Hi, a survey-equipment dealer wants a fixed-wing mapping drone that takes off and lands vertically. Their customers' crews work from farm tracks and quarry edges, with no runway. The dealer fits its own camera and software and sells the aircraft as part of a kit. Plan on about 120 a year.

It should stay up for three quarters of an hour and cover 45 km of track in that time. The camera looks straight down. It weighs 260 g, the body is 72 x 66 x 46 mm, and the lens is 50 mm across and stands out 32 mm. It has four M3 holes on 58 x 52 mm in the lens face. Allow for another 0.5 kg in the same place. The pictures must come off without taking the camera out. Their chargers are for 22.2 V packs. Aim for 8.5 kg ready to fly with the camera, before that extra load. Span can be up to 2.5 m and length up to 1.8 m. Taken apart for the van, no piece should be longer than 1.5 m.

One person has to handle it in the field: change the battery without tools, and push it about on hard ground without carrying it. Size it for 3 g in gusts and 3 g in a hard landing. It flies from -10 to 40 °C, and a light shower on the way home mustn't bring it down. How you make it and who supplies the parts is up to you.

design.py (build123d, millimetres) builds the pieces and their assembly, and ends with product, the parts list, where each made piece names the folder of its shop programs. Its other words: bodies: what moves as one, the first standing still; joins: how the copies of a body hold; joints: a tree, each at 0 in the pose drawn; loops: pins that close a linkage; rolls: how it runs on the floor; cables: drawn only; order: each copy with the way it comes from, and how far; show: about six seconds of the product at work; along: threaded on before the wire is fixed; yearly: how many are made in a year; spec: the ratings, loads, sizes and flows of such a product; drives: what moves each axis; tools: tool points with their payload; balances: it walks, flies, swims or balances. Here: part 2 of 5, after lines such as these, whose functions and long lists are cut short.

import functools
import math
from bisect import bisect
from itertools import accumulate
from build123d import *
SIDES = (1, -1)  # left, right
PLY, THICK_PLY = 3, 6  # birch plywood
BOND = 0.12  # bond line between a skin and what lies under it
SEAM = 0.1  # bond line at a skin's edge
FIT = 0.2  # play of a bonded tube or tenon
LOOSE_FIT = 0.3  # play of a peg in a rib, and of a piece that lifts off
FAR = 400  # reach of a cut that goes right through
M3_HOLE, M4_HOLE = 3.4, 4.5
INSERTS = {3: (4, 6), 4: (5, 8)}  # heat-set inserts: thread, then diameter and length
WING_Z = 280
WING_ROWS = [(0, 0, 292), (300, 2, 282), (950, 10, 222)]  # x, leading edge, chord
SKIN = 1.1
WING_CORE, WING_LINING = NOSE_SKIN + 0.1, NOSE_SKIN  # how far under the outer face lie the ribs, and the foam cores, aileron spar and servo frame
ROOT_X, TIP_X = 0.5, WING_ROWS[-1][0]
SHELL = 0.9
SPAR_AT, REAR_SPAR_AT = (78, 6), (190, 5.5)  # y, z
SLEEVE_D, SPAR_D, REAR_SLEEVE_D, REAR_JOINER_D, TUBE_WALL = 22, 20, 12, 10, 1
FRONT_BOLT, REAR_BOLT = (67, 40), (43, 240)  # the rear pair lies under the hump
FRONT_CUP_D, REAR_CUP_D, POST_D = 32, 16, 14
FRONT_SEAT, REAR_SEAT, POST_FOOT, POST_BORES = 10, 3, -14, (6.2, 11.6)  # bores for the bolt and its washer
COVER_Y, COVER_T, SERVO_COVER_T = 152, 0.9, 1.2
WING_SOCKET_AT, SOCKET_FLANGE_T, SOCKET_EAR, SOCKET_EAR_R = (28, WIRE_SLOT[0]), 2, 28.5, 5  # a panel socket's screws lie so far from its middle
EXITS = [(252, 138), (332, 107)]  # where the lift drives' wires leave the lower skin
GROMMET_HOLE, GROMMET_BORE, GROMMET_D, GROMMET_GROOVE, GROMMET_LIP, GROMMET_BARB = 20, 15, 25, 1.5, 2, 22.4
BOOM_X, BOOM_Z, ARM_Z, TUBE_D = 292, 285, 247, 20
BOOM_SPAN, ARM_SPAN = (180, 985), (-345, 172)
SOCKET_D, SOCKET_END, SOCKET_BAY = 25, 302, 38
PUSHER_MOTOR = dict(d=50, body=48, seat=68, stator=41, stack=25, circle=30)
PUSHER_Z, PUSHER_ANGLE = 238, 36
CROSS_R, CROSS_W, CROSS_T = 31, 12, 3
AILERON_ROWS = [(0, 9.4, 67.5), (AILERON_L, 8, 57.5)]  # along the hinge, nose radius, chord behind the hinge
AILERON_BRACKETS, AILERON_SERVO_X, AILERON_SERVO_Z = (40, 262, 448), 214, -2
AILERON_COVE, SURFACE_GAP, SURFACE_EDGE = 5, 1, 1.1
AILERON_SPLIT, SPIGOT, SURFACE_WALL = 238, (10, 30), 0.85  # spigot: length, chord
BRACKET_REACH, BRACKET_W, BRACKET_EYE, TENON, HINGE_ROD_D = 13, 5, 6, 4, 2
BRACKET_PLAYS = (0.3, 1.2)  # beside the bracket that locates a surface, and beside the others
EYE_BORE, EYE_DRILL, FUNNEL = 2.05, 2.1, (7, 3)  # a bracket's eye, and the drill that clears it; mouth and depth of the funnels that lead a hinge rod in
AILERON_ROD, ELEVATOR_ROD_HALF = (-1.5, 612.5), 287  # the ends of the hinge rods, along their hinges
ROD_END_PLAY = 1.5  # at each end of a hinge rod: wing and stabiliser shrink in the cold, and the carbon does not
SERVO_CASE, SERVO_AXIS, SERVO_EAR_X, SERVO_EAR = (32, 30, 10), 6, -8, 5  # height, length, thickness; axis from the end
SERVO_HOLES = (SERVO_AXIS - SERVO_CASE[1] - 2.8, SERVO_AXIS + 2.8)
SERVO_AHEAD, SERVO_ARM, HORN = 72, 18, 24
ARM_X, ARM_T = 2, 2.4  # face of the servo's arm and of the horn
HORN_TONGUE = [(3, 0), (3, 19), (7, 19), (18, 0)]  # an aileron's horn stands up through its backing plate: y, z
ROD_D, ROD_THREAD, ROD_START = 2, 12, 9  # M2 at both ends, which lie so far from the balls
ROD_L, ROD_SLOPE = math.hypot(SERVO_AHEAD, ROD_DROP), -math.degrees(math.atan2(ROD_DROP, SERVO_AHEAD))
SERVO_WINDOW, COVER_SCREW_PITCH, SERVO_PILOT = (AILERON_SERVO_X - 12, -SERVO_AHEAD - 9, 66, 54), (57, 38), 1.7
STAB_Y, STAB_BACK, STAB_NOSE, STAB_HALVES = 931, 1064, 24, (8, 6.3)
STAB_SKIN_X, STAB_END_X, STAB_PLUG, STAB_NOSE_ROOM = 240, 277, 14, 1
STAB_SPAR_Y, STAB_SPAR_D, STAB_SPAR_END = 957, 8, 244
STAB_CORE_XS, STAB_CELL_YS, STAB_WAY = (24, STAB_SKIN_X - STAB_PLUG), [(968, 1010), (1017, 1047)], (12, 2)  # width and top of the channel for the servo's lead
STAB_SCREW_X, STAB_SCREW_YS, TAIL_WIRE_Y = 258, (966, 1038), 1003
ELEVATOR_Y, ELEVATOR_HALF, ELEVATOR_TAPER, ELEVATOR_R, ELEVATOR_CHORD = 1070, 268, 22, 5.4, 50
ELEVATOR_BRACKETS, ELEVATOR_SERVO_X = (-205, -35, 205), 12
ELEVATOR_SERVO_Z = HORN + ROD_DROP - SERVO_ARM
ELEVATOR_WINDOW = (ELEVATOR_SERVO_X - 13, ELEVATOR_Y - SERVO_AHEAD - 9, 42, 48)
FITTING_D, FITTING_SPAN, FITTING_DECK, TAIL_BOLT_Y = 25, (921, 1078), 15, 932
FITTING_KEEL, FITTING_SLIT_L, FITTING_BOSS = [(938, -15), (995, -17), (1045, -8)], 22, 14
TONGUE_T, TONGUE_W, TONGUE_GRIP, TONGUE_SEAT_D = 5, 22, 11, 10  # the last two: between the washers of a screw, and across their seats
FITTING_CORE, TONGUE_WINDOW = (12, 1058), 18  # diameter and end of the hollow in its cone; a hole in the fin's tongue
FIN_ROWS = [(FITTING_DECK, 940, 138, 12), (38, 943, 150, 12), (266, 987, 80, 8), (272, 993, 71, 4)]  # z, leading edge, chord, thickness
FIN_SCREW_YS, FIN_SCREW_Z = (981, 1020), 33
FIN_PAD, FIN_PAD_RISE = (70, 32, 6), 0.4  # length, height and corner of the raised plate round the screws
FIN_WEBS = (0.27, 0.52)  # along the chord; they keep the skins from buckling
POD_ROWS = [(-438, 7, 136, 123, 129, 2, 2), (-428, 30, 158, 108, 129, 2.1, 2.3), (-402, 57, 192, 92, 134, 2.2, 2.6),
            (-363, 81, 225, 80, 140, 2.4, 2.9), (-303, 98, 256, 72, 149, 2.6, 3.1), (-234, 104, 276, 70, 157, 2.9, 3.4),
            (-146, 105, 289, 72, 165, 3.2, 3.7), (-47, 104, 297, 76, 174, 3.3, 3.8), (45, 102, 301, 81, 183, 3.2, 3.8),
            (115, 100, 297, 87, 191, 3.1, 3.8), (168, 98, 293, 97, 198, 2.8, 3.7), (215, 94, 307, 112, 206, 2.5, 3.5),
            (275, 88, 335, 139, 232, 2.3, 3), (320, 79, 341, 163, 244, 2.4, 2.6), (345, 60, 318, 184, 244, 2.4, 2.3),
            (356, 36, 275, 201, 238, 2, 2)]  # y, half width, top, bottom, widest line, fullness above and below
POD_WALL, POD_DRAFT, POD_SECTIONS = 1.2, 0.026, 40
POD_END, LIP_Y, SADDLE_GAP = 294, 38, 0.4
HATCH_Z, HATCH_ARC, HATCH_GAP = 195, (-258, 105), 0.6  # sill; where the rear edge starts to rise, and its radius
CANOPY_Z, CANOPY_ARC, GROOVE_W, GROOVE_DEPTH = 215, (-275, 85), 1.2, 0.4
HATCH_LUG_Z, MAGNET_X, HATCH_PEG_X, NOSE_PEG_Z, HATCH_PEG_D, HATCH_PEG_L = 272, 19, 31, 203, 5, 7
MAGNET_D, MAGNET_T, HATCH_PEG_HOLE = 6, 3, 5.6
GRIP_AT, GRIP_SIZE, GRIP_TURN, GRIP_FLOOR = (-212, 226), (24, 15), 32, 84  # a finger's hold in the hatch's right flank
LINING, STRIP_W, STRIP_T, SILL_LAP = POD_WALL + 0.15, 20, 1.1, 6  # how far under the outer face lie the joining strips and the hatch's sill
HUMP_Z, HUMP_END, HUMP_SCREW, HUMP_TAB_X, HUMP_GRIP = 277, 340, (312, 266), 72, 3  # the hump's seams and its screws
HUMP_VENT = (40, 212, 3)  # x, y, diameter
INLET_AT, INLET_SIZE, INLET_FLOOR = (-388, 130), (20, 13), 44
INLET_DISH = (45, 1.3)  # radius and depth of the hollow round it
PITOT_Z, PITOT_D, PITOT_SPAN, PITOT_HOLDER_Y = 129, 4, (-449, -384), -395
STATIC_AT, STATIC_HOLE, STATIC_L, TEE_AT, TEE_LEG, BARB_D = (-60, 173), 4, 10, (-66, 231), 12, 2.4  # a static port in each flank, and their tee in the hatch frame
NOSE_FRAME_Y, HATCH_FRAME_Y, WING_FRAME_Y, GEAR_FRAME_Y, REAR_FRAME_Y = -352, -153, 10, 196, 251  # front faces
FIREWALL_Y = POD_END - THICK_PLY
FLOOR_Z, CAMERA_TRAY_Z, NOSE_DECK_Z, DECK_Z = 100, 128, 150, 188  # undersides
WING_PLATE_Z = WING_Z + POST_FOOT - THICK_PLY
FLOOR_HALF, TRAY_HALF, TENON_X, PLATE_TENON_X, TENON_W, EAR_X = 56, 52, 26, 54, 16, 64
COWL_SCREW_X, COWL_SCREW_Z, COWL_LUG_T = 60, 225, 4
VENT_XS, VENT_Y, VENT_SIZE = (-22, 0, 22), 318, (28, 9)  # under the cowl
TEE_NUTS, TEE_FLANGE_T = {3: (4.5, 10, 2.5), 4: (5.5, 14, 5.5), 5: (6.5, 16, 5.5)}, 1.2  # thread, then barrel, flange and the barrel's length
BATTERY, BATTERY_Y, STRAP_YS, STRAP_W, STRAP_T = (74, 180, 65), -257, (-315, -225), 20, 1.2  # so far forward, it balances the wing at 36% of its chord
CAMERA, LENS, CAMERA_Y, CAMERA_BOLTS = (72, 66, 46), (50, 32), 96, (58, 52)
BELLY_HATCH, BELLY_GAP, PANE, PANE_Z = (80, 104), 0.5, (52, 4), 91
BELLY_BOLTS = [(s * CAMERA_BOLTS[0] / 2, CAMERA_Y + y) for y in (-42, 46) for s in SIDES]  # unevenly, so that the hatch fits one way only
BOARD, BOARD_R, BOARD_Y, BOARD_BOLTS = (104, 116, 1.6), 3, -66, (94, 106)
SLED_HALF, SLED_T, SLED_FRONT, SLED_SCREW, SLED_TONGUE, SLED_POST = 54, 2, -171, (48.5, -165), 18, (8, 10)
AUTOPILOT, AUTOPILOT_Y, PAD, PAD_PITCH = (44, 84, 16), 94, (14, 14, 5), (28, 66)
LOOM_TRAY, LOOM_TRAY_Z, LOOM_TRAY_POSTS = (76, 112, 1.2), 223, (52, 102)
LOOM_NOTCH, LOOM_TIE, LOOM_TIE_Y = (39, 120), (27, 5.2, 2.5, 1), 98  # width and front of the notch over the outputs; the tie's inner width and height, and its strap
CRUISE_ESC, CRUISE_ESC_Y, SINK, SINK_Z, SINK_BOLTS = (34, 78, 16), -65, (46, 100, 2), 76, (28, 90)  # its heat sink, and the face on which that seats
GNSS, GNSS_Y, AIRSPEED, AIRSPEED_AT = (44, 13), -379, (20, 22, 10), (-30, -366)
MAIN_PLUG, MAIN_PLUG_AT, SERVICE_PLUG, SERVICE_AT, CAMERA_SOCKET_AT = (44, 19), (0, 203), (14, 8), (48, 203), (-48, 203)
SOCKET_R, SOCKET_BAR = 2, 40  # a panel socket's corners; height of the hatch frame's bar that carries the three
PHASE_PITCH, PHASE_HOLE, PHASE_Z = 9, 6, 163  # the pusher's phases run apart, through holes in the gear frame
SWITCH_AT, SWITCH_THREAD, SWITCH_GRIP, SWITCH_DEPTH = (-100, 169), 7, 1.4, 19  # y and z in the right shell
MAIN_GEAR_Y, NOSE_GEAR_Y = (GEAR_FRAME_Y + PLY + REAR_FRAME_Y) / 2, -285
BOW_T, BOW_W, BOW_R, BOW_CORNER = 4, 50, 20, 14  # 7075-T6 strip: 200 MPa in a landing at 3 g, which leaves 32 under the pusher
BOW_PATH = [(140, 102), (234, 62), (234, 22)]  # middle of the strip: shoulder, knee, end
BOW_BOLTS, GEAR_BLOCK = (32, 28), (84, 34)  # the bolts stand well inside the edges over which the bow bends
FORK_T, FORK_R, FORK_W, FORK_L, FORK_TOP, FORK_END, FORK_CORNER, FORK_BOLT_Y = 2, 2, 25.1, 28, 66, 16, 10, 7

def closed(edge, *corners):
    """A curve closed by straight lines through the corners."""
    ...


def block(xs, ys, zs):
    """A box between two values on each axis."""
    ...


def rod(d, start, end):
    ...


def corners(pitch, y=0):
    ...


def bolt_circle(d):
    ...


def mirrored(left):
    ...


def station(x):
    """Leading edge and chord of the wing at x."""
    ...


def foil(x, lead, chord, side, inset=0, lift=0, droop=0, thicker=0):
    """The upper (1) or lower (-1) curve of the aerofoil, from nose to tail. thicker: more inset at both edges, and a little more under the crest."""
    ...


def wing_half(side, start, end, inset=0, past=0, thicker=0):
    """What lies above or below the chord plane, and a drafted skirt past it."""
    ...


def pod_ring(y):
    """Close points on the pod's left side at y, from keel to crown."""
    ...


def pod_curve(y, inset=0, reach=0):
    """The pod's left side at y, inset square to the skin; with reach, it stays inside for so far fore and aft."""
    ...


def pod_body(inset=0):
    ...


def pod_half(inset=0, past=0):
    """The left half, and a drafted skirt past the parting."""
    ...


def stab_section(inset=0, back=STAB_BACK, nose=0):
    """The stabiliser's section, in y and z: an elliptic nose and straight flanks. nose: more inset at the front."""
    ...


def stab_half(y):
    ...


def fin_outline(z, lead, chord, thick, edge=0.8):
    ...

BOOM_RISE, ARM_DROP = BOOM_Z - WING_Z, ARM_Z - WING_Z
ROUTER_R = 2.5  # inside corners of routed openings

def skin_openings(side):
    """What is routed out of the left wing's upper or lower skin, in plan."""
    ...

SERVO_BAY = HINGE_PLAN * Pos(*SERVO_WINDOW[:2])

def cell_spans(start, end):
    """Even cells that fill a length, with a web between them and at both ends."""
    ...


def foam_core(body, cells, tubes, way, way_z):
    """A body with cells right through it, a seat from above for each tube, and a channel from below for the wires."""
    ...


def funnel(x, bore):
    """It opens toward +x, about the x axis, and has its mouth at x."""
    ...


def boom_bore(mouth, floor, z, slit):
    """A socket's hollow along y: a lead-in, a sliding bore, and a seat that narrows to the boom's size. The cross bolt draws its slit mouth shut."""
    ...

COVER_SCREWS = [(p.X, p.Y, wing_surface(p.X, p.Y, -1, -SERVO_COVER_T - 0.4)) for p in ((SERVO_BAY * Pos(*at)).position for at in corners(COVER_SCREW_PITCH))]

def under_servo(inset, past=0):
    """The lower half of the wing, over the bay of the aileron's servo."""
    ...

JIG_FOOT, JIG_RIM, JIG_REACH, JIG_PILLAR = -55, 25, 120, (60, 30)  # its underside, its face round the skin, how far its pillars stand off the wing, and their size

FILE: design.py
def bonding_jig():
    """A tool, in which the left half of the wing is bonded up; the right one's is its mirror image. The lower skin lies in its bed, which sets the twist,
    and the root rib against its end wall. The posts stand on the floors of their pockets, on pins, which sets the incidence. Ground bars in the two
    sleeves, the boom's socket and the arm's saddles lie in its seats, which set joiners, boom and arm square to the wing."""
    (wide, thick), rear, tail = JIG_PILLAR, sum(station(0)) + JIG_RIM, SOCKET_END + JIG_REACH
    tubes = ((SPAR_AT, SPAR_D), (REAR_SPAR_AT, REAR_JOINER_D))
    with BuildPart() as jig:
        add(block((-JIG_REACH, TIP_X), (-JIG_RIM, rear), (JIG_FOOT, 0)))
        add(block((BOOM_X - wide / 2, BOOM_X + wide / 2), (rear, tail), (JIG_FOOT, ARM_DROP - TUBE_D)))
        add(block((BOOM_X - wide / 2, BOOM_X + wide / 2), (tail - thick, tail), (JIG_FOOT, BOOM_RISE)))
        add([block((-JIG_REACH, thick - JIG_REACH), (y - wide / 2, y + wide / 2), (0, z)) for (y, z), d in tubes])
        add(wing_half(-1, ROOT_X, TIP_X + 1, past=1), mode=Mode.SUBTRACT)
        add([rod(d, (-JIG_REACH, *at), (ROOT_X + 1, *at)) for at, d in tubes], mode=Mode.SUBTRACT)
        add(block((BOOM_X - SOCKET_BAY / 2, BOOM_X + SOCKET_BAY / 2), (-JIG_RIM, rear), (ARM_DROP - 1, 1)), mode=Mode.SUBTRACT)  # for hanger and socket
        add([rod(TUBE_D, (BOOM_X, -JIG_RIM, z), (BOOM_X, y, z)) for y, z in ((rear, ARM_DROP), (tail, BOOM_RISE))], mode=Mode.SUBTRACT)
        with Locations(FRONT_BOLT, REAR_BOLT):
            CounterBoreHole(POST_BORES[0] / 2, POST_D / 2 + 2, -POST_FOOT)
        with BuildSketch():
            with Locations(*EXITS):
                Circle(GROMMET_D / 2 + 2)
            add(skin_openings(-1))
        extrude(amount=POST_FOOT, mode=Mode.SUBTRACT)
    return jig.part


# ---------------------------------------------------------------- Control surfaces

def surface_outline(x, radius, chord, edge):
    """A round nose about the hinge, and straight flanks to the trailing edge."""
    lean = math.asin((radius - edge) / chord)
    top, bottom = (Vector(x, radius * math.sin(lean), s * radius * math.cos(lean)) for s in SIDES)
    return closed(Edge.make_three_point_arc(top, (x, -radius, 0), bottom), Vector(x, chord, -edge), Vector(x, chord, edge))


def surface_core(rows, start, end, inset=0):
    """The room inside a control surface, between two places along its hinge."""
    (a, *first), (b, *last) = rows
    sizes = [(x, *(u + (v - u) * (x - a) / (b - a) for u, v in zip(first, last))) for x in (start, end)]
    return Solid.make_loft([surface_outline(x, r - SURFACE_WALL - inset, chord - 4 - 8 * inset, 0.5 - 0.3 * inset) for x, r, chord in sizes], ruled=True)


def surface(rows, brackets, horn_x, way, taper=0):
    """A hollow aileron or elevator along x, with its horn up (1) or down (-1). Its hinge rod comes from +x, and meets a funnel in each wall."""
    (start, *inner_end), (end, *outer_end) = rows
    bore, lead_in = HINGE_ROD_D + FIT, FUNNEL[1]
    walls = [(start, start + 2 + lead_in), (horn_x - 1, horn_x + ARM_T + 1 + lead_in), *((x - BRACKET_W, x + BRACKET_W + lead_in) for x in brackets), (end - 2 - lead_in, end)]
    with BuildPart() as room:
        add(surface_core(rows, start + 2, end - 2))
        add([block(xs, (-20, 6.5), (-20, 20)) for xs in walls], mode=Mode.SUBTRACT)
        add(block((horn_x - 1, horn_x + ARM_T + 1), (-20, 12), (-20, 20)), mode=Mode.SUBTRACT)
        if taper:
            add([corner_cut(x, s, taper, outer_end[1], 2) for x, s in ((start, -1), (end, 1))], mode=Mode.SUBTRACT)
    with BuildPart() as piece:
        add(Solid.make_loft([surface_outline(*row, SURFACE_EDGE) for row in rows], ruled=True))
        if taper:
            add([corner_cut(x, s, taper, outer_end[1], 0) for x, s in ((start, -1), (end, 1))], mode=Mode.SUBTRACT)
        with BuildSketch(Plane.YZ.offset(horn_x)):
            Polygon((4, 0), (-3.5, way * HORN), (3.5, way * HORN), (24, 0), align=None)
            with Locations((0, way * HORN)):
                Circle(3.5)
                Circle((ROD_D + FIT) / 2, mode=Mode.SUBTRACT)
        extrude(amount=ARM_T)
        if way < 0:  # the horn's backing plate
            with BuildSketch(Plane.XY):
                with Locations((horn_x + ARM_T / 2, 12)):
                    RectangleRounded(12, 18, 2)
            extrude(amount=(inner_end[0] + outer_end[0]) / 2 + 1)
            with BuildSketch(Plane.YZ.offset(horn_x)):
                Polygon(*HORN_TONGUE[::-1], align=None)
            extrude(amount=ARM_T)
        add(room.part, mode=Mode.SUBTRACT)
        for k, x in enumerate(sorted(brackets, key=lambda at: abs(at - horn_x))):
            half = BRACKET_W / 2 + BRACKET_PLAYS[k > 0]
            add(block((x - half, x + half), (-20, BRACKET_EYE / 2 + 1), (-20, 20)), mode=Mode.SUBTRACT)
        add(rod(bore, (start - 1, 0, 0), (end + 1, 0, 0)), mode=Mode.SUBTRACT)
        add([funnel(x, bore) for _, x in walls], mode=Mode.SUBTRACT)
        add([rod(5, (x, 12, 0), (x - s * 12, 12, 0)) for x, s in ((start, -1), (end, 1))], mode=Mode.SUBTRACT)  # powder runs out here
    return piece.part


def corner_cut(x, way, taper, chord, inset):
    x -= way * inset
    corners = [(x + way * 10, 6), (x, 6), (x - way * taper, chord + 1), (x + way * 10, chord + 1)]
    return Solid.extrude(Face(Wire.make_polygon([(u, v, -20) for u, v in corners])), (0, 0, 40))


def surface_half(whole, rows, joint, way, spigot):
    """What lies to one side of the joint. Each surface is sintered in two lengths and bonded on a spigot"""
    long, chord = SPIGOT
    ahead = lambda y: block((-2 * FAR, 2 * FAR), (-FAR, y), (-FAR, FAR))
    with BuildPart() as half:
        add(whole)
        add(block((joint + way * SEAM / 2, joint + way * FAR), (-FAR, FAR), (-FAR, FAR)), mode=Mode.INTERSECT)
        if spigot:
            add(surface_core(rows, joint + way * SEAM / 2, joint + way * 3, -0.3) & ahead(chord))
            add(surface_core(rows, joint - way * long, joint + way, FIT) & ahead(chord))
            add(surface_core(rows, joint - way * (long + 1), joint + way * 4, FIT + 1) & ahead(chord - 1.2), mode=Mode.SUBTRACT)
    return half.part


ELEVATOR_ROWS = [(s * ELEVATOR_HALF, ELEVATOR_R, ELEVATOR_CHORD) for s in (-1, 1)]


@functools.cache
def aileron():
    return surface(AILERON_ROWS, AILERON_BRACKETS, AILERON_SERVO_X + ARM_X, -1)


@functools.cache
def elevator():
    return surface(ELEVATOR_ROWS, ELEVATOR_BRACKETS, ELEVATOR_SERVO_X + ARM_X, 1, ELEVATOR_TAPER)


def make_inner_aileron_left():
    return surface_half(aileron(), AILERON_ROWS, AILERON_SPLIT, -1, True)


def make_inner_aileron_right():
    return mirrored(make_inner_aileron_left())


def make_outer_aileron():
    """The left one; turned over, it is the right one."""
    return surface_half(aileron(), AILERON_ROWS, AILERON_SPLIT, 1, False)


def make_elevator_left():
    return surface_half(elevator(), ELEVATOR_ROWS, 0, 1, True)


def make_elevator_right():
    return surface_half(elevator(), ELEVATOR_ROWS, 0, -1, False)


def make_hinge_bracket():
    with BuildPart() as bracket:
        with BuildSketch(Plane.YZ):
            Circle(BRACKET_EYE / 2)
            Rectangle(BRACKET_REACH + PLY, TENON, align=(Align.MAX, Align.CENTER))
        extrude(amount=BRACKET_W / 2, both=True)
        with Locations(*[Plane((s * BRACKET_W / 2, 0, 0), z_dir=(s, 0, 0)) for s in SIDES]):
            CounterSinkHole(EYE_BORE / 2, EYE_BORE / 2 + 0.6, BRACKET_W, 90)
        with Locations((0, 1 - BRACKET_REACH, 0)):
            Box(16, 2, 8)
    return bracket.part


def servo_cradle():
    """A plate under the servo, with a post for each ear; about the servo's output."""
    high, length, thick = SERVO_CASE
    with BuildPart() as cradle:
        add(block((-high, -2), (SERVO_HOLES[0] - 4, SERVO_HOLES[1] + 4), (-thick / 2, -thick / 2 - 1.5)))
        for y, s in zip(SERVO_HOLES, (-1, 1)):
            add(block((SERVO_EAR_X - 8, SERVO_EAR_X), (y - s * 2.4, y + s * 4), (-thick / 2, thick / 2)))
            add(rod(SERVO_PILOT, (SERVO_EAR_X, y, 0), (SERVO_EAR_X - 8, y, 0)), mode=Mode.SUBTRACT)
    return cradle.part


def make_aileron_servo_mount_left():
    """A frame inside the lower skin, with bosses for the servo cover's screws"""
    with BuildPart() as mount:
        add(under_servo(WING_LINING))
        add(under_servo(WING_LINING + 2, 1), mode=Mode.SUBTRACT)
        with BuildSketch():
            with Locations(SERVO_BAY):
                RectangleRounded(SERVO_WINDOW[2] + 6, SERVO_WINDOW[3] + 10, 6)
                RectangleRounded(46, 48, 2, mode=Mode.SUBTRACT)
        extrude(amount=-30, mode=Mode.INTERSECT)
        for x, y, seat in COVER_SCREWS:
            add(rod(7, (x, y, seat), (x, y, seat + 9)) & under_servo(-0.05))
            add(rod(SERVO_PILOT, (x, y, seat), (x, y, 0)), mode=Mode.SUBTRACT)
    return mount.part


def make_aileron_servo_mount_right():
    return mirrored(make_aileron_servo_mount_left())


def make_pushrod():
    """Straight, and threaded at both ends: its ball links set its length."""
    with BuildPart() as wire:
        add(rod(ROD_D, (0, ROD_START, 0), (0, ROD_L - ROD_START, 0)))
    return wire.part


# ---------------------------------------------------------------- Tail

def stab_window():
    with BuildSketch() as window:
        with Locations(ELEVATOR_WINDOW[:2]):
            RectangleRounded(*ELEVATOR_WINDOW[2:], ROUTER_R)
    return window.sketch


def stab_skin(side):
    with BuildPart() as skin:
        extrude(Plane.YZ * stab_section(), STAB_SKIN_X, both=True)
        extrude(Plane.YZ * stab_section(SKIN, STAB_BACK + 1), STAB_SKIN_X, both=True, mode=Mode.SUBTRACT)
        split(bisect_by=Plane.XY.offset(SEAM if side > 0 else 0), keep=Keep.TOP if side > 0 else Keep.BOTTOM)
        if side > 0:
            extrude(stab_window(), 20, mode=Mode.SUBTRACT)
    return skin.part


def make_upper_stabiliser_skin():
    return stab_skin(1)


def make_lower_stabiliser_skin():
    return stab_skin(-1)


STAB_WEB_Y = ELEVATOR_Y - BRACKET_REACH - PLY
TONGUE_TIP, TONGUE_SLOT = STAB_SCREW_X - TONGUE_W / 2, TONGUE_T + FIT  # a push fit, which the screws draw shut


def make_stabiliser_end():
    """The left one; turned over, it is the right one. It plugs into the skins and takes the tail fitting's tongues."""
    start, inner = STAB_SKIN_X - STAB_PLUG, SKIN + BOND
    with BuildPart() as room:
        extrude(Plane.YZ.offset(start - 1) * stab_section(inner + 1, STAB_WEB_Y + 1, 2 * STAB_NOSE_ROOM), STAB_PLUG + 3, dir=(1, 0, 0))
        extrude(Plane.YZ.offset(STAB_SKIN_X + 1.5) * stab_section(1, STAB_BACK - 1), STAB_END_X - STAB_SKIN_X - 3, dir=(1, 0, 0))
        add([block((TONGUE_TIP - 1.5, FAR), (y - TONGUE_W / 2 - 1.5, y + TONGUE_W / 2 + 1.5), (-20, 20)) for y in STAB_SCREW_YS], mode=Mode.SUBTRACT)
        add(block((0, TONGUE_TIP), (STAB_SPAR_Y - 5.5, STAB_SPAR_Y + 5.5), (-20, 20)), mode=Mode.SUBTRACT)
    with BuildPart() as end:
        extrude(Plane.YZ.offset(STAB_SKIN_X + SEAM) * stab_section(), STAB_END_X - STAB_SKIN_X - SEAM, dir=(1, 0, 0))
        extrude(Plane.YZ.offset(start) * stab_section(inner, STAB_WEB_Y + PLY, STAB_NOSE_ROOM), STAB_PLUG + 1, dir=(1, 0, 0))
        add(room.part, mode=Mode.SUBTRACT)
        add(rod(STAB_SPAR_D + FIT, (0, STAB_SPAR_Y, 0), (STAB_SPAR_END + 1, STAB_SPAR_Y, 0)), mode=Mode.SUBTRACT)  # the spar slides here
        with BuildSketch(Plane.YZ.offset(STAB_END_X)):
            with Locations((TAIL_WIRE_Y, 0)):
                SlotOverall(18, 6)  # the servo's lead runs here
            with Locations((STAB_Y + 14, 0)):
                Circle(3)  # powder runs out here
        extrude(amount=-3, mode=Mode.SUBTRACT)
        for y in STAB_SCREW_YS:
            add(block((TONGUE_TIP - FIT, FAR), (y - TONGUE_W / 2 - FIT, y + TONGUE_W / 2 + FIT), (-TONGUE_SLOT / 2, TONGUE_SLOT / 2)), mode=Mode.SUBTRACT)
            for s in SIDES:
                with Locations(Plane((STAB_SCREW_X, y, s * (TONGUE_GRIP / 2 + 10)), z_dir=(0, 0, s))):
                    CounterBoreHole(M3_HOLE / 2, TONGUE_SEAT_D / 2, 10)
    return end.part


STAB_CORE_HALF = (STAB_CORE_XS[1] - STAB_CORE_XS[0]) / 2
STAB_CELLS = [(xs, ys) for xs in cell_spans(-STAB_CORE_HALF, STAB_CORE_HALF) for ys in STAB_CELL_YS]
STAB_TUBES = [(STAB_SPAR_Y, 0, STAB_SPAR_D + FIT)]
STAB_CHANNEL = (-STAB_CORE_HALF, STAB_CORE_HALF), (TAIL_WIRE_Y - STAB_WAY[0] / 2, TAIL_WIRE_Y + STAB_WAY[0] / 2)


def make_stabiliser_core():
    """About the middle of its span"""
    with BuildPart() as body:
        extrude(Plane.YZ * stab_section(SKIN + BOND, STAB_WEB_Y - BOND), STAB_CORE_HALF, both=True)
    return foam_core(body.part, STAB_CELLS, STAB_TUBES, STAB_CHANNEL, STAB_WAY[1])


def make_stabiliser_web():
    half = STAB_SKIN_X - STAB_PLUG
    with BuildPart() as web:
        with BuildSketch(Plane.XZ):
            Rectangle(2 * half, 2 * (stab_half(STAB_WEB_Y + PLY) - SKIN - BOND))
            with Locations(*[(x, 0) for x in (*ELEVATOR_BRACKETS, 0)]):
                Rectangle(BRACKET_W + FIT, TENON + FIT, mode=Mode.SUBTRACT)
        extrude(amount=PLY / 2, both=True)
    return web.part


def make_elevator_servo_mount():
    """The stabiliser's middle rib, with the servo's cradle."""
    x, y, wide, long = ELEVATOR_WINDOW
    floor = ELEVATOR_SERVO_Z - SERVO_CASE[2] / 2
    with BuildPart() as mount:
        extrude(Plane.YZ * stab_section(SKIN + BOND, STAB_WEB_Y, STAB_NOSE_ROOM), BRACKET_W / 2, both=True)
        add(block((-20, 20), (y - long / 2, y + long / 2), (floor, FAR)), mode=Mode.SUBTRACT)
        add(block((x - wide / 2 - 1, x + wide / 2 + 1), (y - long / 2 - 1, y + long / 2 + 1), (floor - 1.5, floor)))
        add(Pos(ELEVATOR_SERVO_X, ELEVATOR_Y - SERVO_AHEAD, ELEVATOR_SERVO_Z) * servo_cradle())
        add(block((-BRACKET_W / 2, BRACKET_W / 2), (STAB_WEB_Y, STAB_WEB_Y + PLY), (-TENON / 2, TENON / 2)))
        add(rod(STAB_SPAR_D + FIT, (-10, STAB_SPAR_Y, 0), (10, STAB_SPAR_Y, 0)), mode=Mode.SUBTRACT)
        with BuildSketch(Plane.YZ):
            with Locations((y + long / 2 + 16, 0)):
                SlotOverall(34, 6)  # the servo's lead runs here
        extrude(amount=10, both=True, mode=Mode.SUBTRACT)
        add(block((x - wide / 2 - 2, x - 10), (y + 16, y + long), (0, floor)), mode=Mode.SUBTRACT)
    return mount.part


def make_tail_fitting_left():
    """About the boom's axis: a socket for the boom, two tongues for the stabiliser and one for the fin."""
    (front, back), r, inboard = FITTING_SPAN, FITTING_D / 2, STAB_END_X - BOOM_X
    with BuildPart() as fitting:
        with BuildSketch():
            with BuildLine():
                Polyline((0, back), (0, front), (r - 0.5, front), (r, front + 0.5), (r, TAIL_WIRE_Y))
                TangentArc((r, TAIL_WIRE_Y), (4, back), tangent=(0, 1))
                Line((4, back), (0, back))
            make_face()
        revolve(axis=Axis.Y)
        add(rod(FITTING_BOSS, (0, TAIL_BOLT_Y, -FITTING_DECK), (0, TAIL_BOLT_Y, FITTING_DECK)))
        with BuildSketch():
            add(Pos(0, 0, -FITTING_DECK) * Face(fin_outline(*FIN_ROWS[0])))
        extrude(amount=FITTING_DECK)
        with BuildSketch(Plane.YZ):
            Polygon((FITTING_KEEL[0][0], 0), *FITTING_KEEL, (FITTING_KEEL[-1][0], 0), align=None)
        extrude(amount=4, both=True)
        add(block((inboard, 0), (STAB_SCREW_YS[0] - TONGUE_W, STAB_SCREW_YS[1] + TONGUE_W), (-4, 4)))
        for y in STAB_SCREW_YS:
            add(block((TONGUE_TIP - BOOM_X, 0), (y - TONGUE_W / 2, y + TONGUE_W / 2), (-TONGUE_T / 2, TONGUE_T / 2)))
            add(rod(M3_HOLE, (STAB_SCREW_X - BOOM_X, y, -10), (STAB_SCREW_X - BOOM_X, y, 10)), mode=Mode.SUBTRACT)
        add(block((-TONGUE_T / 2, TONGUE_T / 2), (FIN_SCREW_YS[0] - TONGUE_W / 2, FIN_SCREW_YS[1] + TONGUE_W / 2), (0, FIN_SCREW_Z + TONGUE_W / 2)))
        add([rod(M3_HOLE, (-10, y, FIN_SCREW_Z), (10, y, FIN_SCREW_Z)) for y in FIN_SCREW_YS], mode=Mode.SUBTRACT)
        add(boom_bore(front, BOOM_SPAN[1], 0, FITTING_SLIT_L), mode=Mode.SUBTRACT)
        add(rod(HINGE_ROD_D + 1, (inboard, ELEVATOR_Y, 0), (ELEVATOR_ROD_HALF + ROD_END_PLAY - BOOM_X, ELEVATOR_Y, 0)), mode=Mode.SUBTRACT)  # it shuts the elevator's hinge rod in
        with Locations(Plane((0, front, 0), z_dir=(0, -1, 0))):
            CounterBoreHole(FITTING_CORE[0] / 2, TUBE_D / 2 - TUBE_WALL, STAB_SCREW_YS[1] - front, FITTING_CORE[1] - front)
        add(rod(TONGUE_WINDOW, (-10, sum(FIN_SCREW_YS) / 2, FIN_SCREW_Z - 3), (10, sum(FIN_SCREW_YS) / 2, FIN_SCREW_Z - 3)), mode=Mode.SUBTRACT)
        add(rod(M4_HOLE, (0, TAIL_BOLT_Y, -20), (0, TAIL_BOLT_Y, 20)), mode=Mode.SUBTRACT)
        with BuildSketch(Plane.YZ):
            with Locations((TAIL_WIRE_Y, 0)):
                SlotOverall(18, 5.5)  # the servo's lead turns into the boom
        extrude(amount=inboard, mode=Mode.SUBTRACT)
    return fitting.part


def make_tail_fitting_right():
    return mirrored(make_tail_fitting_left())


def make_fin():
    slot = (FIN_SCREW_YS[0] - TONGUE_W / 2 - FIT, FIN_SCREW_YS[1] + TONGUE_W / 2 + FIT)
    top, boss = FIN_SCREW_Z + TONGUE_W / 2 + 0.5, TONGUE_SEAT_D / 2 + 1.5
    with BuildPart() as room:
        add(Solid.make_loft([fin_outline(z - 0.5, lead + 1.4, chord - 10, thick - 2 * SHELL, 0.5) for z, lead, chord, thick in FIN_ROWS[:3]], ruled=True))
        add(block((-TONGUE_T / 2 - 1.3, TONGUE_T / 2 + 1.3), (slot[0] - 1.5, slot[1] + 1.5), (0, top + 1.5)), mode=Mode.SUBTRACT)
        add([block((-20, 20), (y - boss, y + boss), (0, FIN_SCREW_Z + boss)) for y in FIN_SCREW_YS], mode=Mode.SUBTRACT)
        add(block((-20, 20), (FIN_SCREW_YS[1], slot[1] + 1.5), (0, top + 1.5)), mode=Mode.SUBTRACT)
        with BuildSketch(Plane.YZ):
            for u in FIN_WEBS:
                (a, low), (b, high) = ((lead + u * chord, z) for z, lead, chord, _ in FIN_ROWS[1:3])
                Polygon((a - 0.6, low), (a + 0.6, low), (b + 0.6, high - 15), (b - 0.6, high - 15), align=None)
        extrude(amount=20, both=True, mode=Mode.SUBTRACT)
    with BuildPart() as pad:
        with BuildSketch(Plane.YZ):
            with Locations((sum(FIN_SCREW_YS) / 2, FIN_SCREW_Z)):
                RectangleRounded(*FIN_PAD)
        extrude(amount=20, both=True)
        add(Solid.make_loft([fin_outline(z, lead, chord, thick + 2 * FIN_PAD_RISE) for z, lead, chord, thick in FIN_ROWS[:3]], ruled=True), mode=Mode.INTERSECT)
    with BuildPart() as fin:
        add(Solid.make_loft([fin_outline(*row) for row in FIN_ROWS], ruled=True))
        add(pad.part)
        add(room.part, mode=Mode.SUBTRACT)
        add(block((-TONGUE_SLOT / 2, TONGUE_SLOT / 2), slot, (0, top)), mode=Mode.SUBTRACT)
        with Locations(*[Plane((s * (TONGUE_GRIP / 2 + 10), y, FIN_SCREW_Z), z_dir=(s, 0, 0)) for y in FIN_SCREW_YS for s in SIDES]):
            CounterBoreHole(M3_HOLE / 2, TONGUE_SEAT_D / 2, 10)
    return fin.part


# ---------------------------------------------------------------- Pod skin

def hatch_region(sill, arc, grow=0):
    """Side view, in y and z: all that lies above a sill and ahead of the arc in which it rises."""
    y, r = arc
    with BuildSketch() as region:
        with BuildLine():
            Polyline((y + r + grow, sill + r), (y + r + grow, sill + r + 20), (POD_ROWS[0][0] - 10, sill + r + 20), (POD_ROWS[0][0] - 10, sill - grow), (y, sill - grow))
            TangentArc((y, sill - grow), (y + r + grow, sill + r), tangent=(1, 0))
        make_face()
    return region.sketch

def saddle_region():
    """Side view: the wing's bed, with a lip over its leading edge."""
    upper, lower = (Plane.YZ.to_local_coords(foil(*WING_ROWS[0], side, -SADDLE_GAP, WING_Z)) for side in SIDES)
    lip = upper.trim(0, next(k / 400 for k in range(400) if (upper @ (k / 400)).X > LIP_Y))
    corners = [lower @ 1, Vector(POD_END + 20, (lower @ 1).Y), Vector(POD_END + 20, FAR), Vector((lip @ 1).X, FAR), lip @ 1]
    return Face(Wire([lip, lower, *(Edge.make_line(a, b) for a, b in zip(corners, corners[1:]))]))


def inlet_slot(inset=0):
    with BuildSketch() as slot:
        with Locations(INLET_AT):
            SlotOverall(*(v - 2 * inset for v in INLET_SIZE))
    return slot.sketch


def inlet_dish(grow=0):
    """A cylinder that lies along the skin, and dents it round the inlet."""
    (y, z), (r, deep) = INLET_AT, INLET_DISH
    ahead, behind = (Vector(pod_ring(y + s)[100][0], y + s, z) for s in (-1, 1))
    along = (behind - ahead).normalized()
    centre = (ahead + behind) / 2 + Vector(along.Y, -along.X, 0) * (r - deep)
    return rod(2 * (r + grow), centre - along * r, centre + along * r)


def nose_crease():
    """A fine line from the tip of the nose to the inlet."""
    with BuildPart() as crease:
        add(block((PITOT_D, FAR), (POD_ROWS[0][0] + 2, INLET_AT[0]), (PITOT_Z - GROOVE_W / 2, PITOT_Z + GROOVE_W / 2)))
        add(pod_body(GROOVE_DEPTH), mode=Mode.SUBTRACT)
    return crease.part


# Notches in the keel: half width, front and rear
KEEL_NOTCHES = [(FORK_W / 2 + FORK_T + FIT, NOSE_GEAR_Y - FORK_L / 2 - FIT, NOSE_GEAR_Y + FORK_L / 2 + FIT),
                (SINK[0] / 2 + BELLY_GAP, *(CRUISE_ESC_Y + s * (SINK[1] / 2 + BELLY_GAP) for s in (-1, 1))),
                (BELLY_HATCH[0] / 2 + BELLY_GAP, *(CAMERA_Y + s * (BELLY_HATCH[1] / 2 + BELLY_GAP) for s in (-1, 1))),
                (GEAR_BLOCK[0] / 2 + FIT, GEAR_FRAME_Y + PLY - FIT, REAR_FRAME_Y + FIT)]


@functools.cache
def pod_shell():
    with BuildPart() as shell:
        add(pod_half())
        add(pod_half(POD_WALL, past=1), mode=Mode.SUBTRACT)
        add(block((-FAR, FAR), (POD_END, FAR), (0, FAR)), mode=Mode.SUBTRACT)
        for region in (hatch_region(HATCH_Z, HATCH_ARC), saddle_region()):
            extrude(Plane.YZ * region, FAR, both=True, mode=Mode.SUBTRACT)
        add([block((-half, half), (front, rear), (0, NOSE_DECK_Z)) for half, front, rear in KEEL_NOTCHES], mode=Mode.SUBTRACT)
        add(block((-PITOT_D / 2, PITOT_D / 2), PITOT_SPAN, (PITOT_Z - PITOT_D / 2, PITOT_Z + PITOT_D / 2)), mode=Mode.SUBTRACT)
        add(rod(STATIC_HOLE, (0, *STATIC_AT), (FAR, *STATIC_AT)), mode=Mode.SUBTRACT)
    return shell.part


def make_pod_shell_left():
    with BuildPart() as shell:
        add(pod_shell())
        add(inlet_dish(POD_WALL) & pod_body(GROOVE_DEPTH))
        add([inlet_dish(), nose_crease()], mode=Mode.SUBTRACT)
        extrude(Plane.YZ * inlet_slot(), FAR, dir=(1, 0, 0), mode=Mode.SUBTRACT)
    return shell.part


def switch_hole():
    with BuildSketch() as hole:
        with Locations(SWITCH_AT):
            Circle(SWITCH_THREAD / 2 + FIT)
    return hole.sketch


def make_pod_shell_right():
    with BuildPart() as shell:
        add(mirrored(pod_shell()))
        extrude(Plane.YZ * switch_hole(), FAR, dir=(-1, 0, 0), mode=Mode.SUBTRACT)
    return shell.part


def joining_strip(ys, top):
    """It lies inside the pod's middle seam, below a height or, without one, under the crown. Both shells are bonded on it"""
    with BuildPart() as strip:
        add(pod_body(LINING) & block((-STRIP_W / 2, STRIP_W / 2), ys, (0, top) if top else (HATCH_Z, FAR)))
        add(pod_body(LINING + STRIP_T), mode=Mode.SUBTRACT)
    return strip.part


def make_nose_strip():
    with BuildPart() as strip:
        add(joining_strip((PITOT_SPAN[0], KEEL_NOTCHES[0][1] - FIT), HATCH_Z - SILL_LAP - 0.5))
        add(rod(PITOT_D + 1, *((0, y, PITOT_Z) for y in PITOT_SPAN)), mode=Mode.SUBTRACT)
    return strip.part


def make_belly_strip():
    return joining_strip((KEEL_NOTCHES[2][2] + FIT, GEAR_FRAME_Y), NOSE_DECK_Z)


def make_crown_strip():
    return joining_strip((HATCH_FRAME_Y + PLY, WING_FRAME_Y + 5), None)


def make_keel_strip():
    """It widens into a frame for the cruise controller, whose fins stand in the air under the belly"""
    (wide, long, _), (d, deep) = SINK, INSERTS[3]
    pad = lambda grow, low, high: block((-wide / 2 - grow, wide / 2 + grow), (CRUISE_ESC_Y - long / 2 - grow, CRUISE_ESC_Y + long / 2 + grow), (low, high))
    with BuildPart() as strip:
        add(pod_body(LINING) & (block((-STRIP_W / 2, STRIP_W / 2), (KEEL_NOTCHES[0][2] + FIT, KEEL_NOTCHES[2][1] - FIT), (0, FLOOR_Z)) + pad(STRIP_W / 2, 0, FLOOR_Z)))
        add(pod_body(LINING + STRIP_T) - pad(2.5, 0, SINK_Z + deep), mode=Mode.SUBTRACT)
        add(pad(0, SINK_Z, SINK_Z + deep))
        add(pad(LOOSE_FIT, 0, SINK_Z), mode=Mode.SUBTRACT)
        with Locations(*[(x, y, SINK_Z) for x, y in corners(SINK_BOLTS, CRUISE_ESC_Y)]):
            Cylinder(d, deep + 2, align=(Align.CENTER, Align.CENTER, Align.MIN))
            Hole(d / 2)
        with Locations((0, CRUISE_ESC_Y, SINK_Z)):
            Box(CRUISE_ESC[0] + 1, CRUISE_ESC[1] + 1, 2 * CRUISE_ESC[2], mode=Mode.SUBTRACT)
    return strip.part


def make_hatch_sill():
    """A lip inside the hatch's opening. It guides the hatch on to its pegs, and sheds the rain that enters the seam"""
    with BuildPart() as sill:
        add(pod_body(LINING))
        with BuildSketch(Plane.YZ):
            add(hatch_region(HATCH_Z, HATCH_ARC, SILL_LAP))
            add(hatch_region(HATCH_Z, HATCH_ARC, -SILL_LAP), mode=Mode.SUBTRACT)
            with Locations((HATCH_FRAME_Y, 0)):
                Rectangle(FAR, FAR, align=Align.MIN, mode=Mode.SUBTRACT)
        extrude(amount=FAR, both=True, mode=Mode.INTERSECT)
        add(pod_body(LINING + STRIP_T), mode=Mode.SUBTRACT)
    return sill.part


def hatch_grip(grow=0):
    with BuildPart() as grip:
        with BuildSketch(Plane.YZ.offset(grow - GRIP_FLOOR)):
            with Locations(GRIP_AT):
                SlotOverall(*(v + 2 * grow for v in GRIP_SIZE), rotation=GRIP_TURN)
        extrude(amount=-40)
    return grip.part


def make_hatch():
    """It lies over the sill and slides aft on three pegs, and two magnets keep it there."""
    back, front = HATCH_FRAME_Y - SEAM, NOSE_FRAME_Y - HATCH_GAP
    with BuildPart() as groove:
        extrude(Plane.YZ * hatch_region(CANOPY_Z, CANOPY_ARC, GROOVE_W), FAR, both=True)
        extrude(Plane.YZ * hatch_region(CANOPY_Z, CANOPY_ARC), FAR, both=True, mode=Mode.SUBTRACT)
        add(pod_body(GROOVE_DEPTH), mode=Mode.SUBTRACT)
    with BuildPart() as lugs:
        add([block((s * (MAGNET_X - 6), s * (HATCH_PEG_X + 5)), (back - SILL_LAP - 7, back - SILL_LAP - 3), (HATCH_LUG_Z - 6, FAR)) for s in SIDES])
        add(block((-7, 7), (front - 4, front), (NOSE_PEG_Z - 5, FAR)))
        add(hatch_grip(POD_WALL))
        add(pod_body(GROOVE_DEPTH), mode=Mode.INTERSECT)
    with BuildPart() as hatch:
        add(pod_body())
        extrude(Plane.YZ * hatch_region(HATCH_Z, HATCH_ARC, -HATCH_GAP), FAR, both=True, mode=Mode.INTERSECT)
        add(pod_body(POD_WALL), mode=Mode.SUBTRACT)
        add(groove.part, mode=Mode.SUBTRACT)
        add(lugs.part)
        add(hatch_grip(), mode=Mode.SUBTRACT)
        for s in SIDES:
            add(block((s * (MAGNET_X - 6), s * (HATCH_PEG_X + 5)), (back - SILL_LAP - 4, back), (HATCH_LUG_Z - 6, HATCH_LUG_Z + 6)))
            add(rod(MAGNET_D + FIT, (s * MAGNET_X, back - MAGNET_T, HATCH_LUG_Z), (s * MAGNET_X, back, HATCH_LUG_Z)), mode=Mode.SUBTRACT)
        for x, y, z in ((HATCH_PEG_X, back, HATCH_LUG_Z), (-HATCH_PEG_X, back, HATCH_LUG_Z), (0, front, NOSE_PEG_Z)):
            with Locations(Plane((x, y, z), z_dir=(0, 1, 0))):
                Cylinder(HATCH_PEG_D / 2, PLY, align=(Align.CENTER, Align.CENTER, Align.MIN))
                with Locations((0, 0, PLY)):
                    Cone(HATCH_PEG_D / 2, 0.6, HATCH_PEG_L - PLY, align=(Align.CENTER, Align.CENTER, Align.MIN))
    return hatch.part


COWL_FRONT = POD_END + LOOSE_FIT


@functools.cache
def rear_skin():
    """The pod's skin over and behind the wing."""
    over = Plane.YZ.to_local_coords(foil(*WING_ROWS[0], 1, -COVER_T - 0.4, WING_Z)).trim(0.5, 1)
    region = closed(over, Vector(COWL_FRONT, (over @ 1).Y), Vector(COWL_FRONT, 0), Vector(FAR, 0), Vector(FAR, FAR), Vector((over @ 0).X, FAR))
    with BuildPart() as skin:
        add(pod_body())
        extrude(Plane.YZ * Face(region), FAR, both=True, mode=Mode.INTERSECT)
        add(pod_body(POD_WALL), mode=Mode.SUBTRACT)
    return skin.part


def make_hump():
    """It covers the rear wing bolts. With its two screws out it lifts off, and the wing comes off with the pusher in place."""
    (y, z), (d, deep) = HUMP_SCREW, INSERTS[3]
    with BuildPart() as tabs:
        add([block((s * (HUMP_TAB_X - deep - 1), s * HUMP_TAB_X), (y - 5, y + 5), (z - 5, FAR)) for s in SIDES])
        add(pod_body(GROOVE_DEPTH), mode=Mode.INTERSECT)
    with BuildPart() as seam:  # a fine line along its crown
        add(block((-GROOVE_W / 2, GROOVE_W / 2), (COVER_Y, HUMP_END), (WING_Z, FAR)))
        add(pod_body(GROOVE_DEPTH), mode=Mode.SUBTRACT)
    with BuildPart() as hump:
        add(rear_skin() & block((-FAR, FAR), (0, HUMP_END - LOOSE_FIT), (HUMP_Z + LOOSE_FIT, FAR)))
        add(seam.part, mode=Mode.SUBTRACT)
        add(tabs.part)
        add(rod(d, (-HUMP_TAB_X, y, z), (HUMP_TAB_X, y, z)), mode=Mode.SUBTRACT)
        add([rod(HUMP_VENT[2], (s * HUMP_VENT[0], HUMP_VENT[1], WING_Z), (s * HUMP_VENT[0], HUMP_VENT[1], FAR)) for s in SIDES], mode=Mode.SUBTRACT)
    return hump.part


def make_tail_cowl():
    """The cowl round the pusher's motor. The propeller draws cooling air in by the vents and out of its open end."""
    with BuildPart() as lugs:
        add([block((s * (COWL_SCREW_X - 7), s * FAR), (COWL_FRONT, COWL_FRONT + COWL_LUG_T), (COWL_SCREW_Z - 9, COWL_SCREW_Z + 9)) for s in SIDES])
        add([rod(11, (s * (HUMP_TAB_X + SEAM), *HUMP_SCREW), (s * FAR, *HUMP_SCREW)) for s in SIDES])
        add(pod_body(GROOVE_DEPTH), mode=Mode.INTERSECT)
    with BuildPart() as cowl:
        add(rear_skin())
        add(block((-FAR, FAR), (0, HUMP_END), (HUMP_Z, FAR)), mode=Mode.SUBTRACT)
        mouth = pod_curve(POD_ROWS[-1][0], FIT)  # its lip is cut square, to the wall's full thickness
        extrude(Face(Wire([mouth, mouth.mirror(Plane.YZ)])), 5, both=True, mode=Mode.SUBTRACT)
        add(lugs.part)
        for s in SIDES:
            add(rod(12, (s * COWL_SCREW_X, POD_END, COWL_SCREW_Z), (s * COWL_SCREW_X, COWL_FRONT + 1, COWL_SCREW_Z)))
            with Locations(Plane((s * COWL_SCREW_X, COWL_FRONT + COWL_LUG_T + 40, COWL_SCREW_Z), z_dir=(0, 1, 0))):
                CounterBoreHole(M4_HOLE / 2 + FIT, 5, 40, 50)
            with Locations(Plane((s * (HUMP_TAB_X + HUMP_GRIP + 20), *HUMP_SCREW), z_dir=(s, 0, 0))):
                CounterBoreHole(M3_HOLE / 2 + FIT, 3.5, 20, 30)
        with BuildSketch():
            with Locations(*[(x, VENT_Y) for x in VENT_XS]):
                SlotOverall(*VENT_SIZE, rotation=90)
        extrude(amount=PUSHER_Z - CROSS_R, mode=Mode.SUBTRACT)
    return cowl.part


def make_camera_hatch():
    """A piece of the belly with the window. It carries the camera, and comes down with it"""
    half, long = (v / 2 for v in BELLY_HATCH)
    posts = [*((*at, CAMERA_TRAY_Z + PLY) for at in corners(CAMERA_BOLTS, CAMERA_Y)), *((*at, CAMERA_TRAY_Z) for at in BELLY_BOLTS)]
    with BuildPart() as room:
        add(pod_body(POD_WALL) & block((-half - 1, half + 1), (CAMERA_Y - long - 1, CAMERA_Y + long + 1), (0, NOSE_DECK_Z)))
        add([rod(9, (x, y, 0), (x, y, top)) for x, y, top in posts], mode=Mode.SUBTRACT)
        add([block((x - 0.7, x + 0.7), (a, b), (0, CAMERA_TRAY_Z - 2)) for (x, a, _), (_, b, _) in zip(posts, posts[4:])], mode=Mode.SUBTRACT)  # webs
        add(rod(PANE[0] + 4, (0, CAMERA_Y, 0), (0, CAMERA_Y, PANE_Z + PANE[1])), mode=Mode.SUBTRACT)
    with BuildPart() as hatch:
        add(pod_body() & block((-half, half), (CAMERA_Y - long, CAMERA_Y + long), (0, NOSE_DECK_Z - 1)))
        add(room.part, mode=Mode.SUBTRACT)
        with Locations((0, CAMERA_Y, PANE_Z + PANE[1])):
            CounterBoreHole(PANE[0] / 2 - 3, (PANE[0] + 2 * FIT) / 2, PANE[1])
        for x, y, top in posts:
            with Locations(Plane((x, y, 0), z_dir=(0, 0, -1))):
                CounterBoreHole(M3_HOLE / 2, 3.3, top - PLY, top)
    return hatch.part


def make_air_inlet():
    with BuildPart() as inlet:
        extrude(Plane.YZ.offset(INLET_FLOOR) * inlet_slot(FIT / 2), 60, dir=(1, 0, 0))
        add(pod_body(), mode=Mode.INTERSECT)
        add(inlet_dish(), mode=Mode.SUBTRACT)
        extrude(Plane.YZ.offset(INLET_FLOOR + 1.2) * inlet_slot(1.2), 60, dir=(1, 0, 0), mode=Mode.SUBTRACT)
        with Locations((INLET_FLOOR + 1.2, *INLET_AT)):
            Box(18, INLET_SIZE[0], INLET_SIZE[1] - 3, align=(Align.MIN, Align.MIN, Align.CENTER), mode=Mode.SUBTRACT)  # the air turns aft
    return inlet.part


# ---------------------------------------------------------------- Pod frames and trays

def pod_outline(y, thick, inset=POD_WALL):
    """The room inside the skin, in x and z, for a frame whose front face is at y."""
    edge = Plane.XZ.offset(-y - thick / 2).to_local_coords(pod_curve(y + thick / 2, inset + BOND, thick / 2))
    return Face(Wire([edge, edge.mirror(Plane.YZ)]))


def pod_width(y, z):
    """Half of the room inside the skin at y and z."""
    edge = pod_curve(y, POD_WALL + BOND + 0.3)
    points = [edge @ (k / 60) for k in range(61)]
    return next(a.X + (b.X - a.X) * (z - a.Z) / (b.Z - a.Z) for a, b in zip(points, points[1:]) if a.Z <= z < b.Z)


def frame(y, windows=(), shelves=(), holes=(), top=FAR, thick=PLY, slots=(), laps=(), bottom=0):
    """A frame from y = 0 aft. windows: x, z, width, height, corner; shelves: the undersides of trays that are tenoned in; holes: x, z, diameter;
    laps: width, bottom and top of each stretch where it gives way to a strip inside the skin."""
    with BuildPart() as piece:
        with BuildSketch(Plane.XZ):
            add(pod_outline(y, thick))
            for wide, low, high in laps:
                with Locations((0, (low + high) / 2)):
                    Rectangle(wide, high - low, mode=Mode.SUBTRACT)
            if laps:
                add(pod_outline(y, thick, LINING + STRIP_T))
            with Locations((0, top)):
                Rectangle(FAR, FAR, align=(Align.CENTER, Align.MIN), mode=Mode.SUBTRACT)
            with Locations((0, bottom)):
                Rectangle(FAR, FAR, align=(Align.CENTER, Align.MAX), mode=Mode.SUBTRACT)
            for x, z, wide, high, corner in windows:
                with Locations((x, z)):
                    RectangleRounded(wide, high, corner, mode=Mode.SUBTRACT)
            for x, z, wide, high in (*slots, *((s * TENON_X, z + PLY / 2, TENON_W, PLY) for z in shelves for s in SIDES)):
                with Locations((x, z)):
                    Rectangle(wide + FIT, high + FIT, mode=Mode.SUBTRACT)
            for x, z, d in holes:
                with Locations((x, z)):
                    Circle(d / 2, mode=Mode.SUBTRACT)
        extrude(amount=-thick)
    return piece.part


GEAR_TOP = BOW_PATH[0][1] + BOW_T / 2
GEAR_TENON_ZS = (GEAR_TOP + GEAR_BLOCK[1] - 5, GEAR_TOP + GEAR_BLOCK[1] - 1)  # front, rear
CROSS_BOLTS = [(x, PUSHER_Z + z) for x, z in bolt_circle(2 * CROSS_R)]


FLOOR_TOP, PLATE_TOP = FLOOR_Z + PLY, WING_PLATE_Z + THICK_PLY
PLATE_BED = (0, PLATE_TOP + FIT / 2, 2 * EAR_X, 2 * THICK_PLY)  # the wing plate lies between two ears of each frame
KEEL_LAP, SILL_BED = (STRIP_W + 2 * FIT, 0, FLOOR_Z), (FAR, HATCH_Z - SILL_LAP - FIT, FAR)


def make_nose_frame():
    windows = [(0, 127, 136, 32, 14), (0, 176, 120, 28, 12)]
    return frame(NOSE_FRAME_Y, windows, (FLOOR_Z, NOSE_DECK_Z), [(0, NOSE_PEG_Z, HATCH_PEG_HOLE)], top=NOSE_PEG_Z + 8, laps=[KEEL_LAP, SILL_BED])


SOCKET_WINDOWS = [(*at, wide + FIT, high + FIT, SOCKET_R) for at, (wide, high) in ((MAIN_PLUG_AT, MAIN_PLUG), (SERVICE_AT, SERVICE_PLUG), (CAMERA_SOCKET_AT, SERVICE_PLUG))]
SOCKET_WINDOWS += [(s * 78, MAIN_PLUG_AT[1], 26, 20, 8) for s in SIDES]  # these lighten the bar's ends
MAIN_SCREWS = [(MAIN_PLUG_AT[0] + s * SOCKET_EAR, MAIN_PLUG_AT[1]) for s in SIDES]
DOUBLER_Y = HATCH_FRAME_Y + PLY


def make_hatch_frame():
    bay = 82  # height of the way for the battery and the power sled
    windows = [(0, FLOOR_Z + 1 + bay / 2, 2 * FLOOR_HALF + FIT, bay, 1), (0, 241, 116, 36, 16), *((s * 79, 151, 24, 62, 11) for s in SIDES), *SOCKET_WINDOWS]
    holes = [(s * x, HATCH_LUG_Z, d) for x, d in ((MAGNET_X, MAGNET_D + FIT), (HATCH_PEG_X, HATCH_PEG_HOLE)) for s in SIDES]
    holes += [(*TEE_AT, BARB_D + FIT), *((*at, M3_HOLE) for at in MAIN_SCREWS)]
    return frame(HATCH_FRAME_Y, windows, holes=holes, slots=[(0, FLOOR_Z + PLY / 2, 2 * FLOOR_HALF, PLY)], laps=[KEEL_LAP])


def make_socket_doubler():
    """Bonded behind the hatch frame's bar, from shell to shell. It takes the push and pull of the battery's plug, and the sockets locate it."""
    holes, z = [(*at, TEE_NUTS[3][0] + FIT) for at in MAIN_SCREWS], MAIN_PLUG_AT[1]
    return frame(DOUBLER_Y, SOCKET_WINDOWS, holes=holes, top=z + SOCKET_BAR / 2, bottom=z - SOCKET_BAR / 2, thick=THICK_PLY)


def make_wing_frame():
    windows = [(0, 91, 30, 10, 4), (0, 160, 168, 42, 16), (0, 224, 136, 50, 14)]
    slots = [PLATE_BED, (0, FLOOR_TOP + (SLED_T + FIT) / 2, SLED_TONGUE + 1, SLED_T + FIT)]
    return frame(WING_FRAME_Y, windows, (FLOOR_Z, CAMERA_TRAY_Z, DECK_Z), top=PLATE_TOP, slots=slots, laps=[KEEL_LAP])


def make_gear_frame():
    windows = [*((s * 45, PHASE_Z, 56, 36, 12) for s in SIDES), (0, 224, 130, 50, 14)]
    holes = [(k * PHASE_PITCH, PHASE_Z, PHASE_HOLE) for k in (-1, 0, 1)]
    return frame(GEAR_FRAME_Y, windows, (CAMERA_TRAY_Z, DECK_Z), holes, top=PLATE_TOP, slots=[PLATE_BED, (0, GEAR_TENON_ZS[0], TENON_W, THICK_PLY)])


def make_rear_frame():
    return frame(REAR_FRAME_Y, [(0, 207, 126, 82, 30)], top=PLATE_TOP, slots=[PLATE_BED, (0, GEAR_TENON_ZS[1], TENON_W, THICK_PLY)])


def make_firewall():
    holes = [(0, PUSHER_Z, PUSHER_MOTOR["circle"] + 8), *((x, z, TEE_NUTS[4][0] + FIT) for x, z in (*CROSS_BOLTS, *((s * COWL_SCREW_X, COWL_SCREW_Z) for s in SIDES)))]
    slots = [(s * PLATE_TENON_X, WING_PLATE_Z + THICK_PLY / 2, TENON_W, THICK_PLY) for s in SIDES]
    return frame(FIREWALL_Y, [(0, 184, 112, 38, 17)], holes=holes, top=WING_Z - 5, thick=THICK_PLY, slots=slots)


def tray(outline, tenon_ys, windows=(), holes=(), thick=PLY, tenon_x=TENON_X, tenon_l=PLY):
    """A flat tray on z = 0. outline: half width and y, from front to rear; tenon_ys: the ends that carry tenons."""
    with BuildPart() as piece:
        with BuildSketch():
            Polygon(*outline, *((-x, y) for x, y in outline[::-1]), align=None)
            with Locations(*[(s * tenon_x, y) for y in tenon_ys for s in SIDES]):
                Rectangle(TENON_W, 2 * tenon_l)
            for x, y, wide, long, corner in windows:
                with Locations((x, y)):
                    RectangleRounded(wide, long, corner, mode=Mode.SUBTRACT) if corner else Rectangle(wide, long, mode=Mode.SUBTRACT)
            for x, y, d in holes:
                with Locations((x, y)):
                    Circle(d / 2, mode=Mode.SUBTRACT)
        extrude(amount=thick)
    return piece.part


SLED_SCREWS = [(s * SLED_SCREW[0], SLED_SCREW[1]) for s in SIDES]
SLED_POSTS, LOOM_POSTS = corners(BOARD_BOLTS, BOARD_Y), corners(LOOM_TRAY_POSTS, AUTOPILOT_Y)


def make_floor():
    front = NOSE_FRAME_Y + PLY
    straps = [(s * (BATTERY[0] / 2 + 1.5), y, 3, STRAP_W + 2, 1) for y in STRAP_YS for s in SIDES]
    windows = [(0, -322, 44, 28, 10), (0, -200, 50, 36, 12), (0, -127, 64, 38, 12), (0, BOARD_Y, 72, 64, 12), (0, -12, 64, 24, 10), (0, NOSE_GEAR_Y, TENON_W + FIT, THICK_PLY + FIT, 0)]
    shoulder = HATCH_FRAME_Y + PLY
    outline = [(46, front), (FLOOR_HALF, -325), (FLOOR_HALF, shoulder), (FLOOR_HALF + 6, shoulder), (FLOOR_HALF, shoulder + 30), (FLOOR_HALF, WING_FRAME_Y)]
    return tray(outline, (front, WING_FRAME_Y), straps + windows, [(x, y, TEE_NUTS[3][0] + FIT) for x, y in SLED_SCREWS])


def make_nose_deck():
    outline = [(24, GNSS_Y - 27), (44, GNSS_Y - 8), (44, NOSE_FRAME_Y)]
    return tray(outline, (NOSE_FRAME_Y,), [(0, PITOT_HOLDER_Y, 8 + FIT, 8 + FIT, 0)])


def make_camera_tray():
    ends = WING_FRAME_Y + PLY, GEAR_FRAME_Y
    windows = [(0, 29, 60, 18, 8), (0, CAMERA_Y, CAMERA[0] + 4, CAMERA[1] + 4, 4), (0, 170, 76, 34, 10)]
    return tray([(TRAY_HALF, y) for y in ends], ends, windows, [(x, y, TEE_NUTS[3][0] + FIT) for x, y in BELLY_BOLTS])


def make_avionics_deck():
    ends = WING_FRAME_Y + PLY, GEAR_FRAME_Y
    return tray([(TRAY_HALF, y) for y in ends], ends, [(0, 27, 70, 14, 6), (0, AUTOPILOT_Y, 36, 40, 8), (0, 172, 84, 30, 10)], [(x, y, TEE_NUTS[3][0] + FIT) for x, y in LOOM_POSTS])


def make_loom_tray():
    """It stands on the deck, over the autopilot, and is open over the outputs and their plugs. The slack of the wing's looms folds on it,
    and a tie through its slots keeps their pull off the plugs."""
    (wide, long, thick), high = LOOM_TRAY, LOOM_TRAY_Z - DECK_Z - PLY
    (notch, notch_y), (loop, _, strap, strap_t) = LOOM_NOTCH, LOOM_TIE
    with BuildPart() as piece:
        with BuildSketch(Plane.XY.offset(high)):
            with Locations((0, AUTOPILOT_Y)):
                RectangleRounded(wide, long, 3)
            with Locations((0, notch_y + long / 2)):
                RectangleRounded(notch, long, 3, mode=Mode.SUBTRACT)
            with Locations(*[(s * (loop / 2 + strap_t), LOOM_TIE_Y) for s in SIDES]):
                Rectangle(2 * strap_t, strap + 1, mode=Mode.SUBTRACT)
        extrude(amount=thick)
        add([block((s * wide / 2, s * (wide / 2 - thick)), (LOOM_POSTS[0][1] + 6, LOOM_POSTS[-1][1] - 6), (high, high + 10)) for s in SIDES])
        with Locations(*LOOM_POSTS):
            Cylinder(4.3, high, align=(Align.CENTER, Align.CENTER, Align.MIN))
        with Locations(*[(x, y, high + thick) for x, y in LOOM_POSTS]):
            CounterBoreHole(M3_HOLE / 2 + FIT, 3.2, high + thick - PLY)
    return piece.part
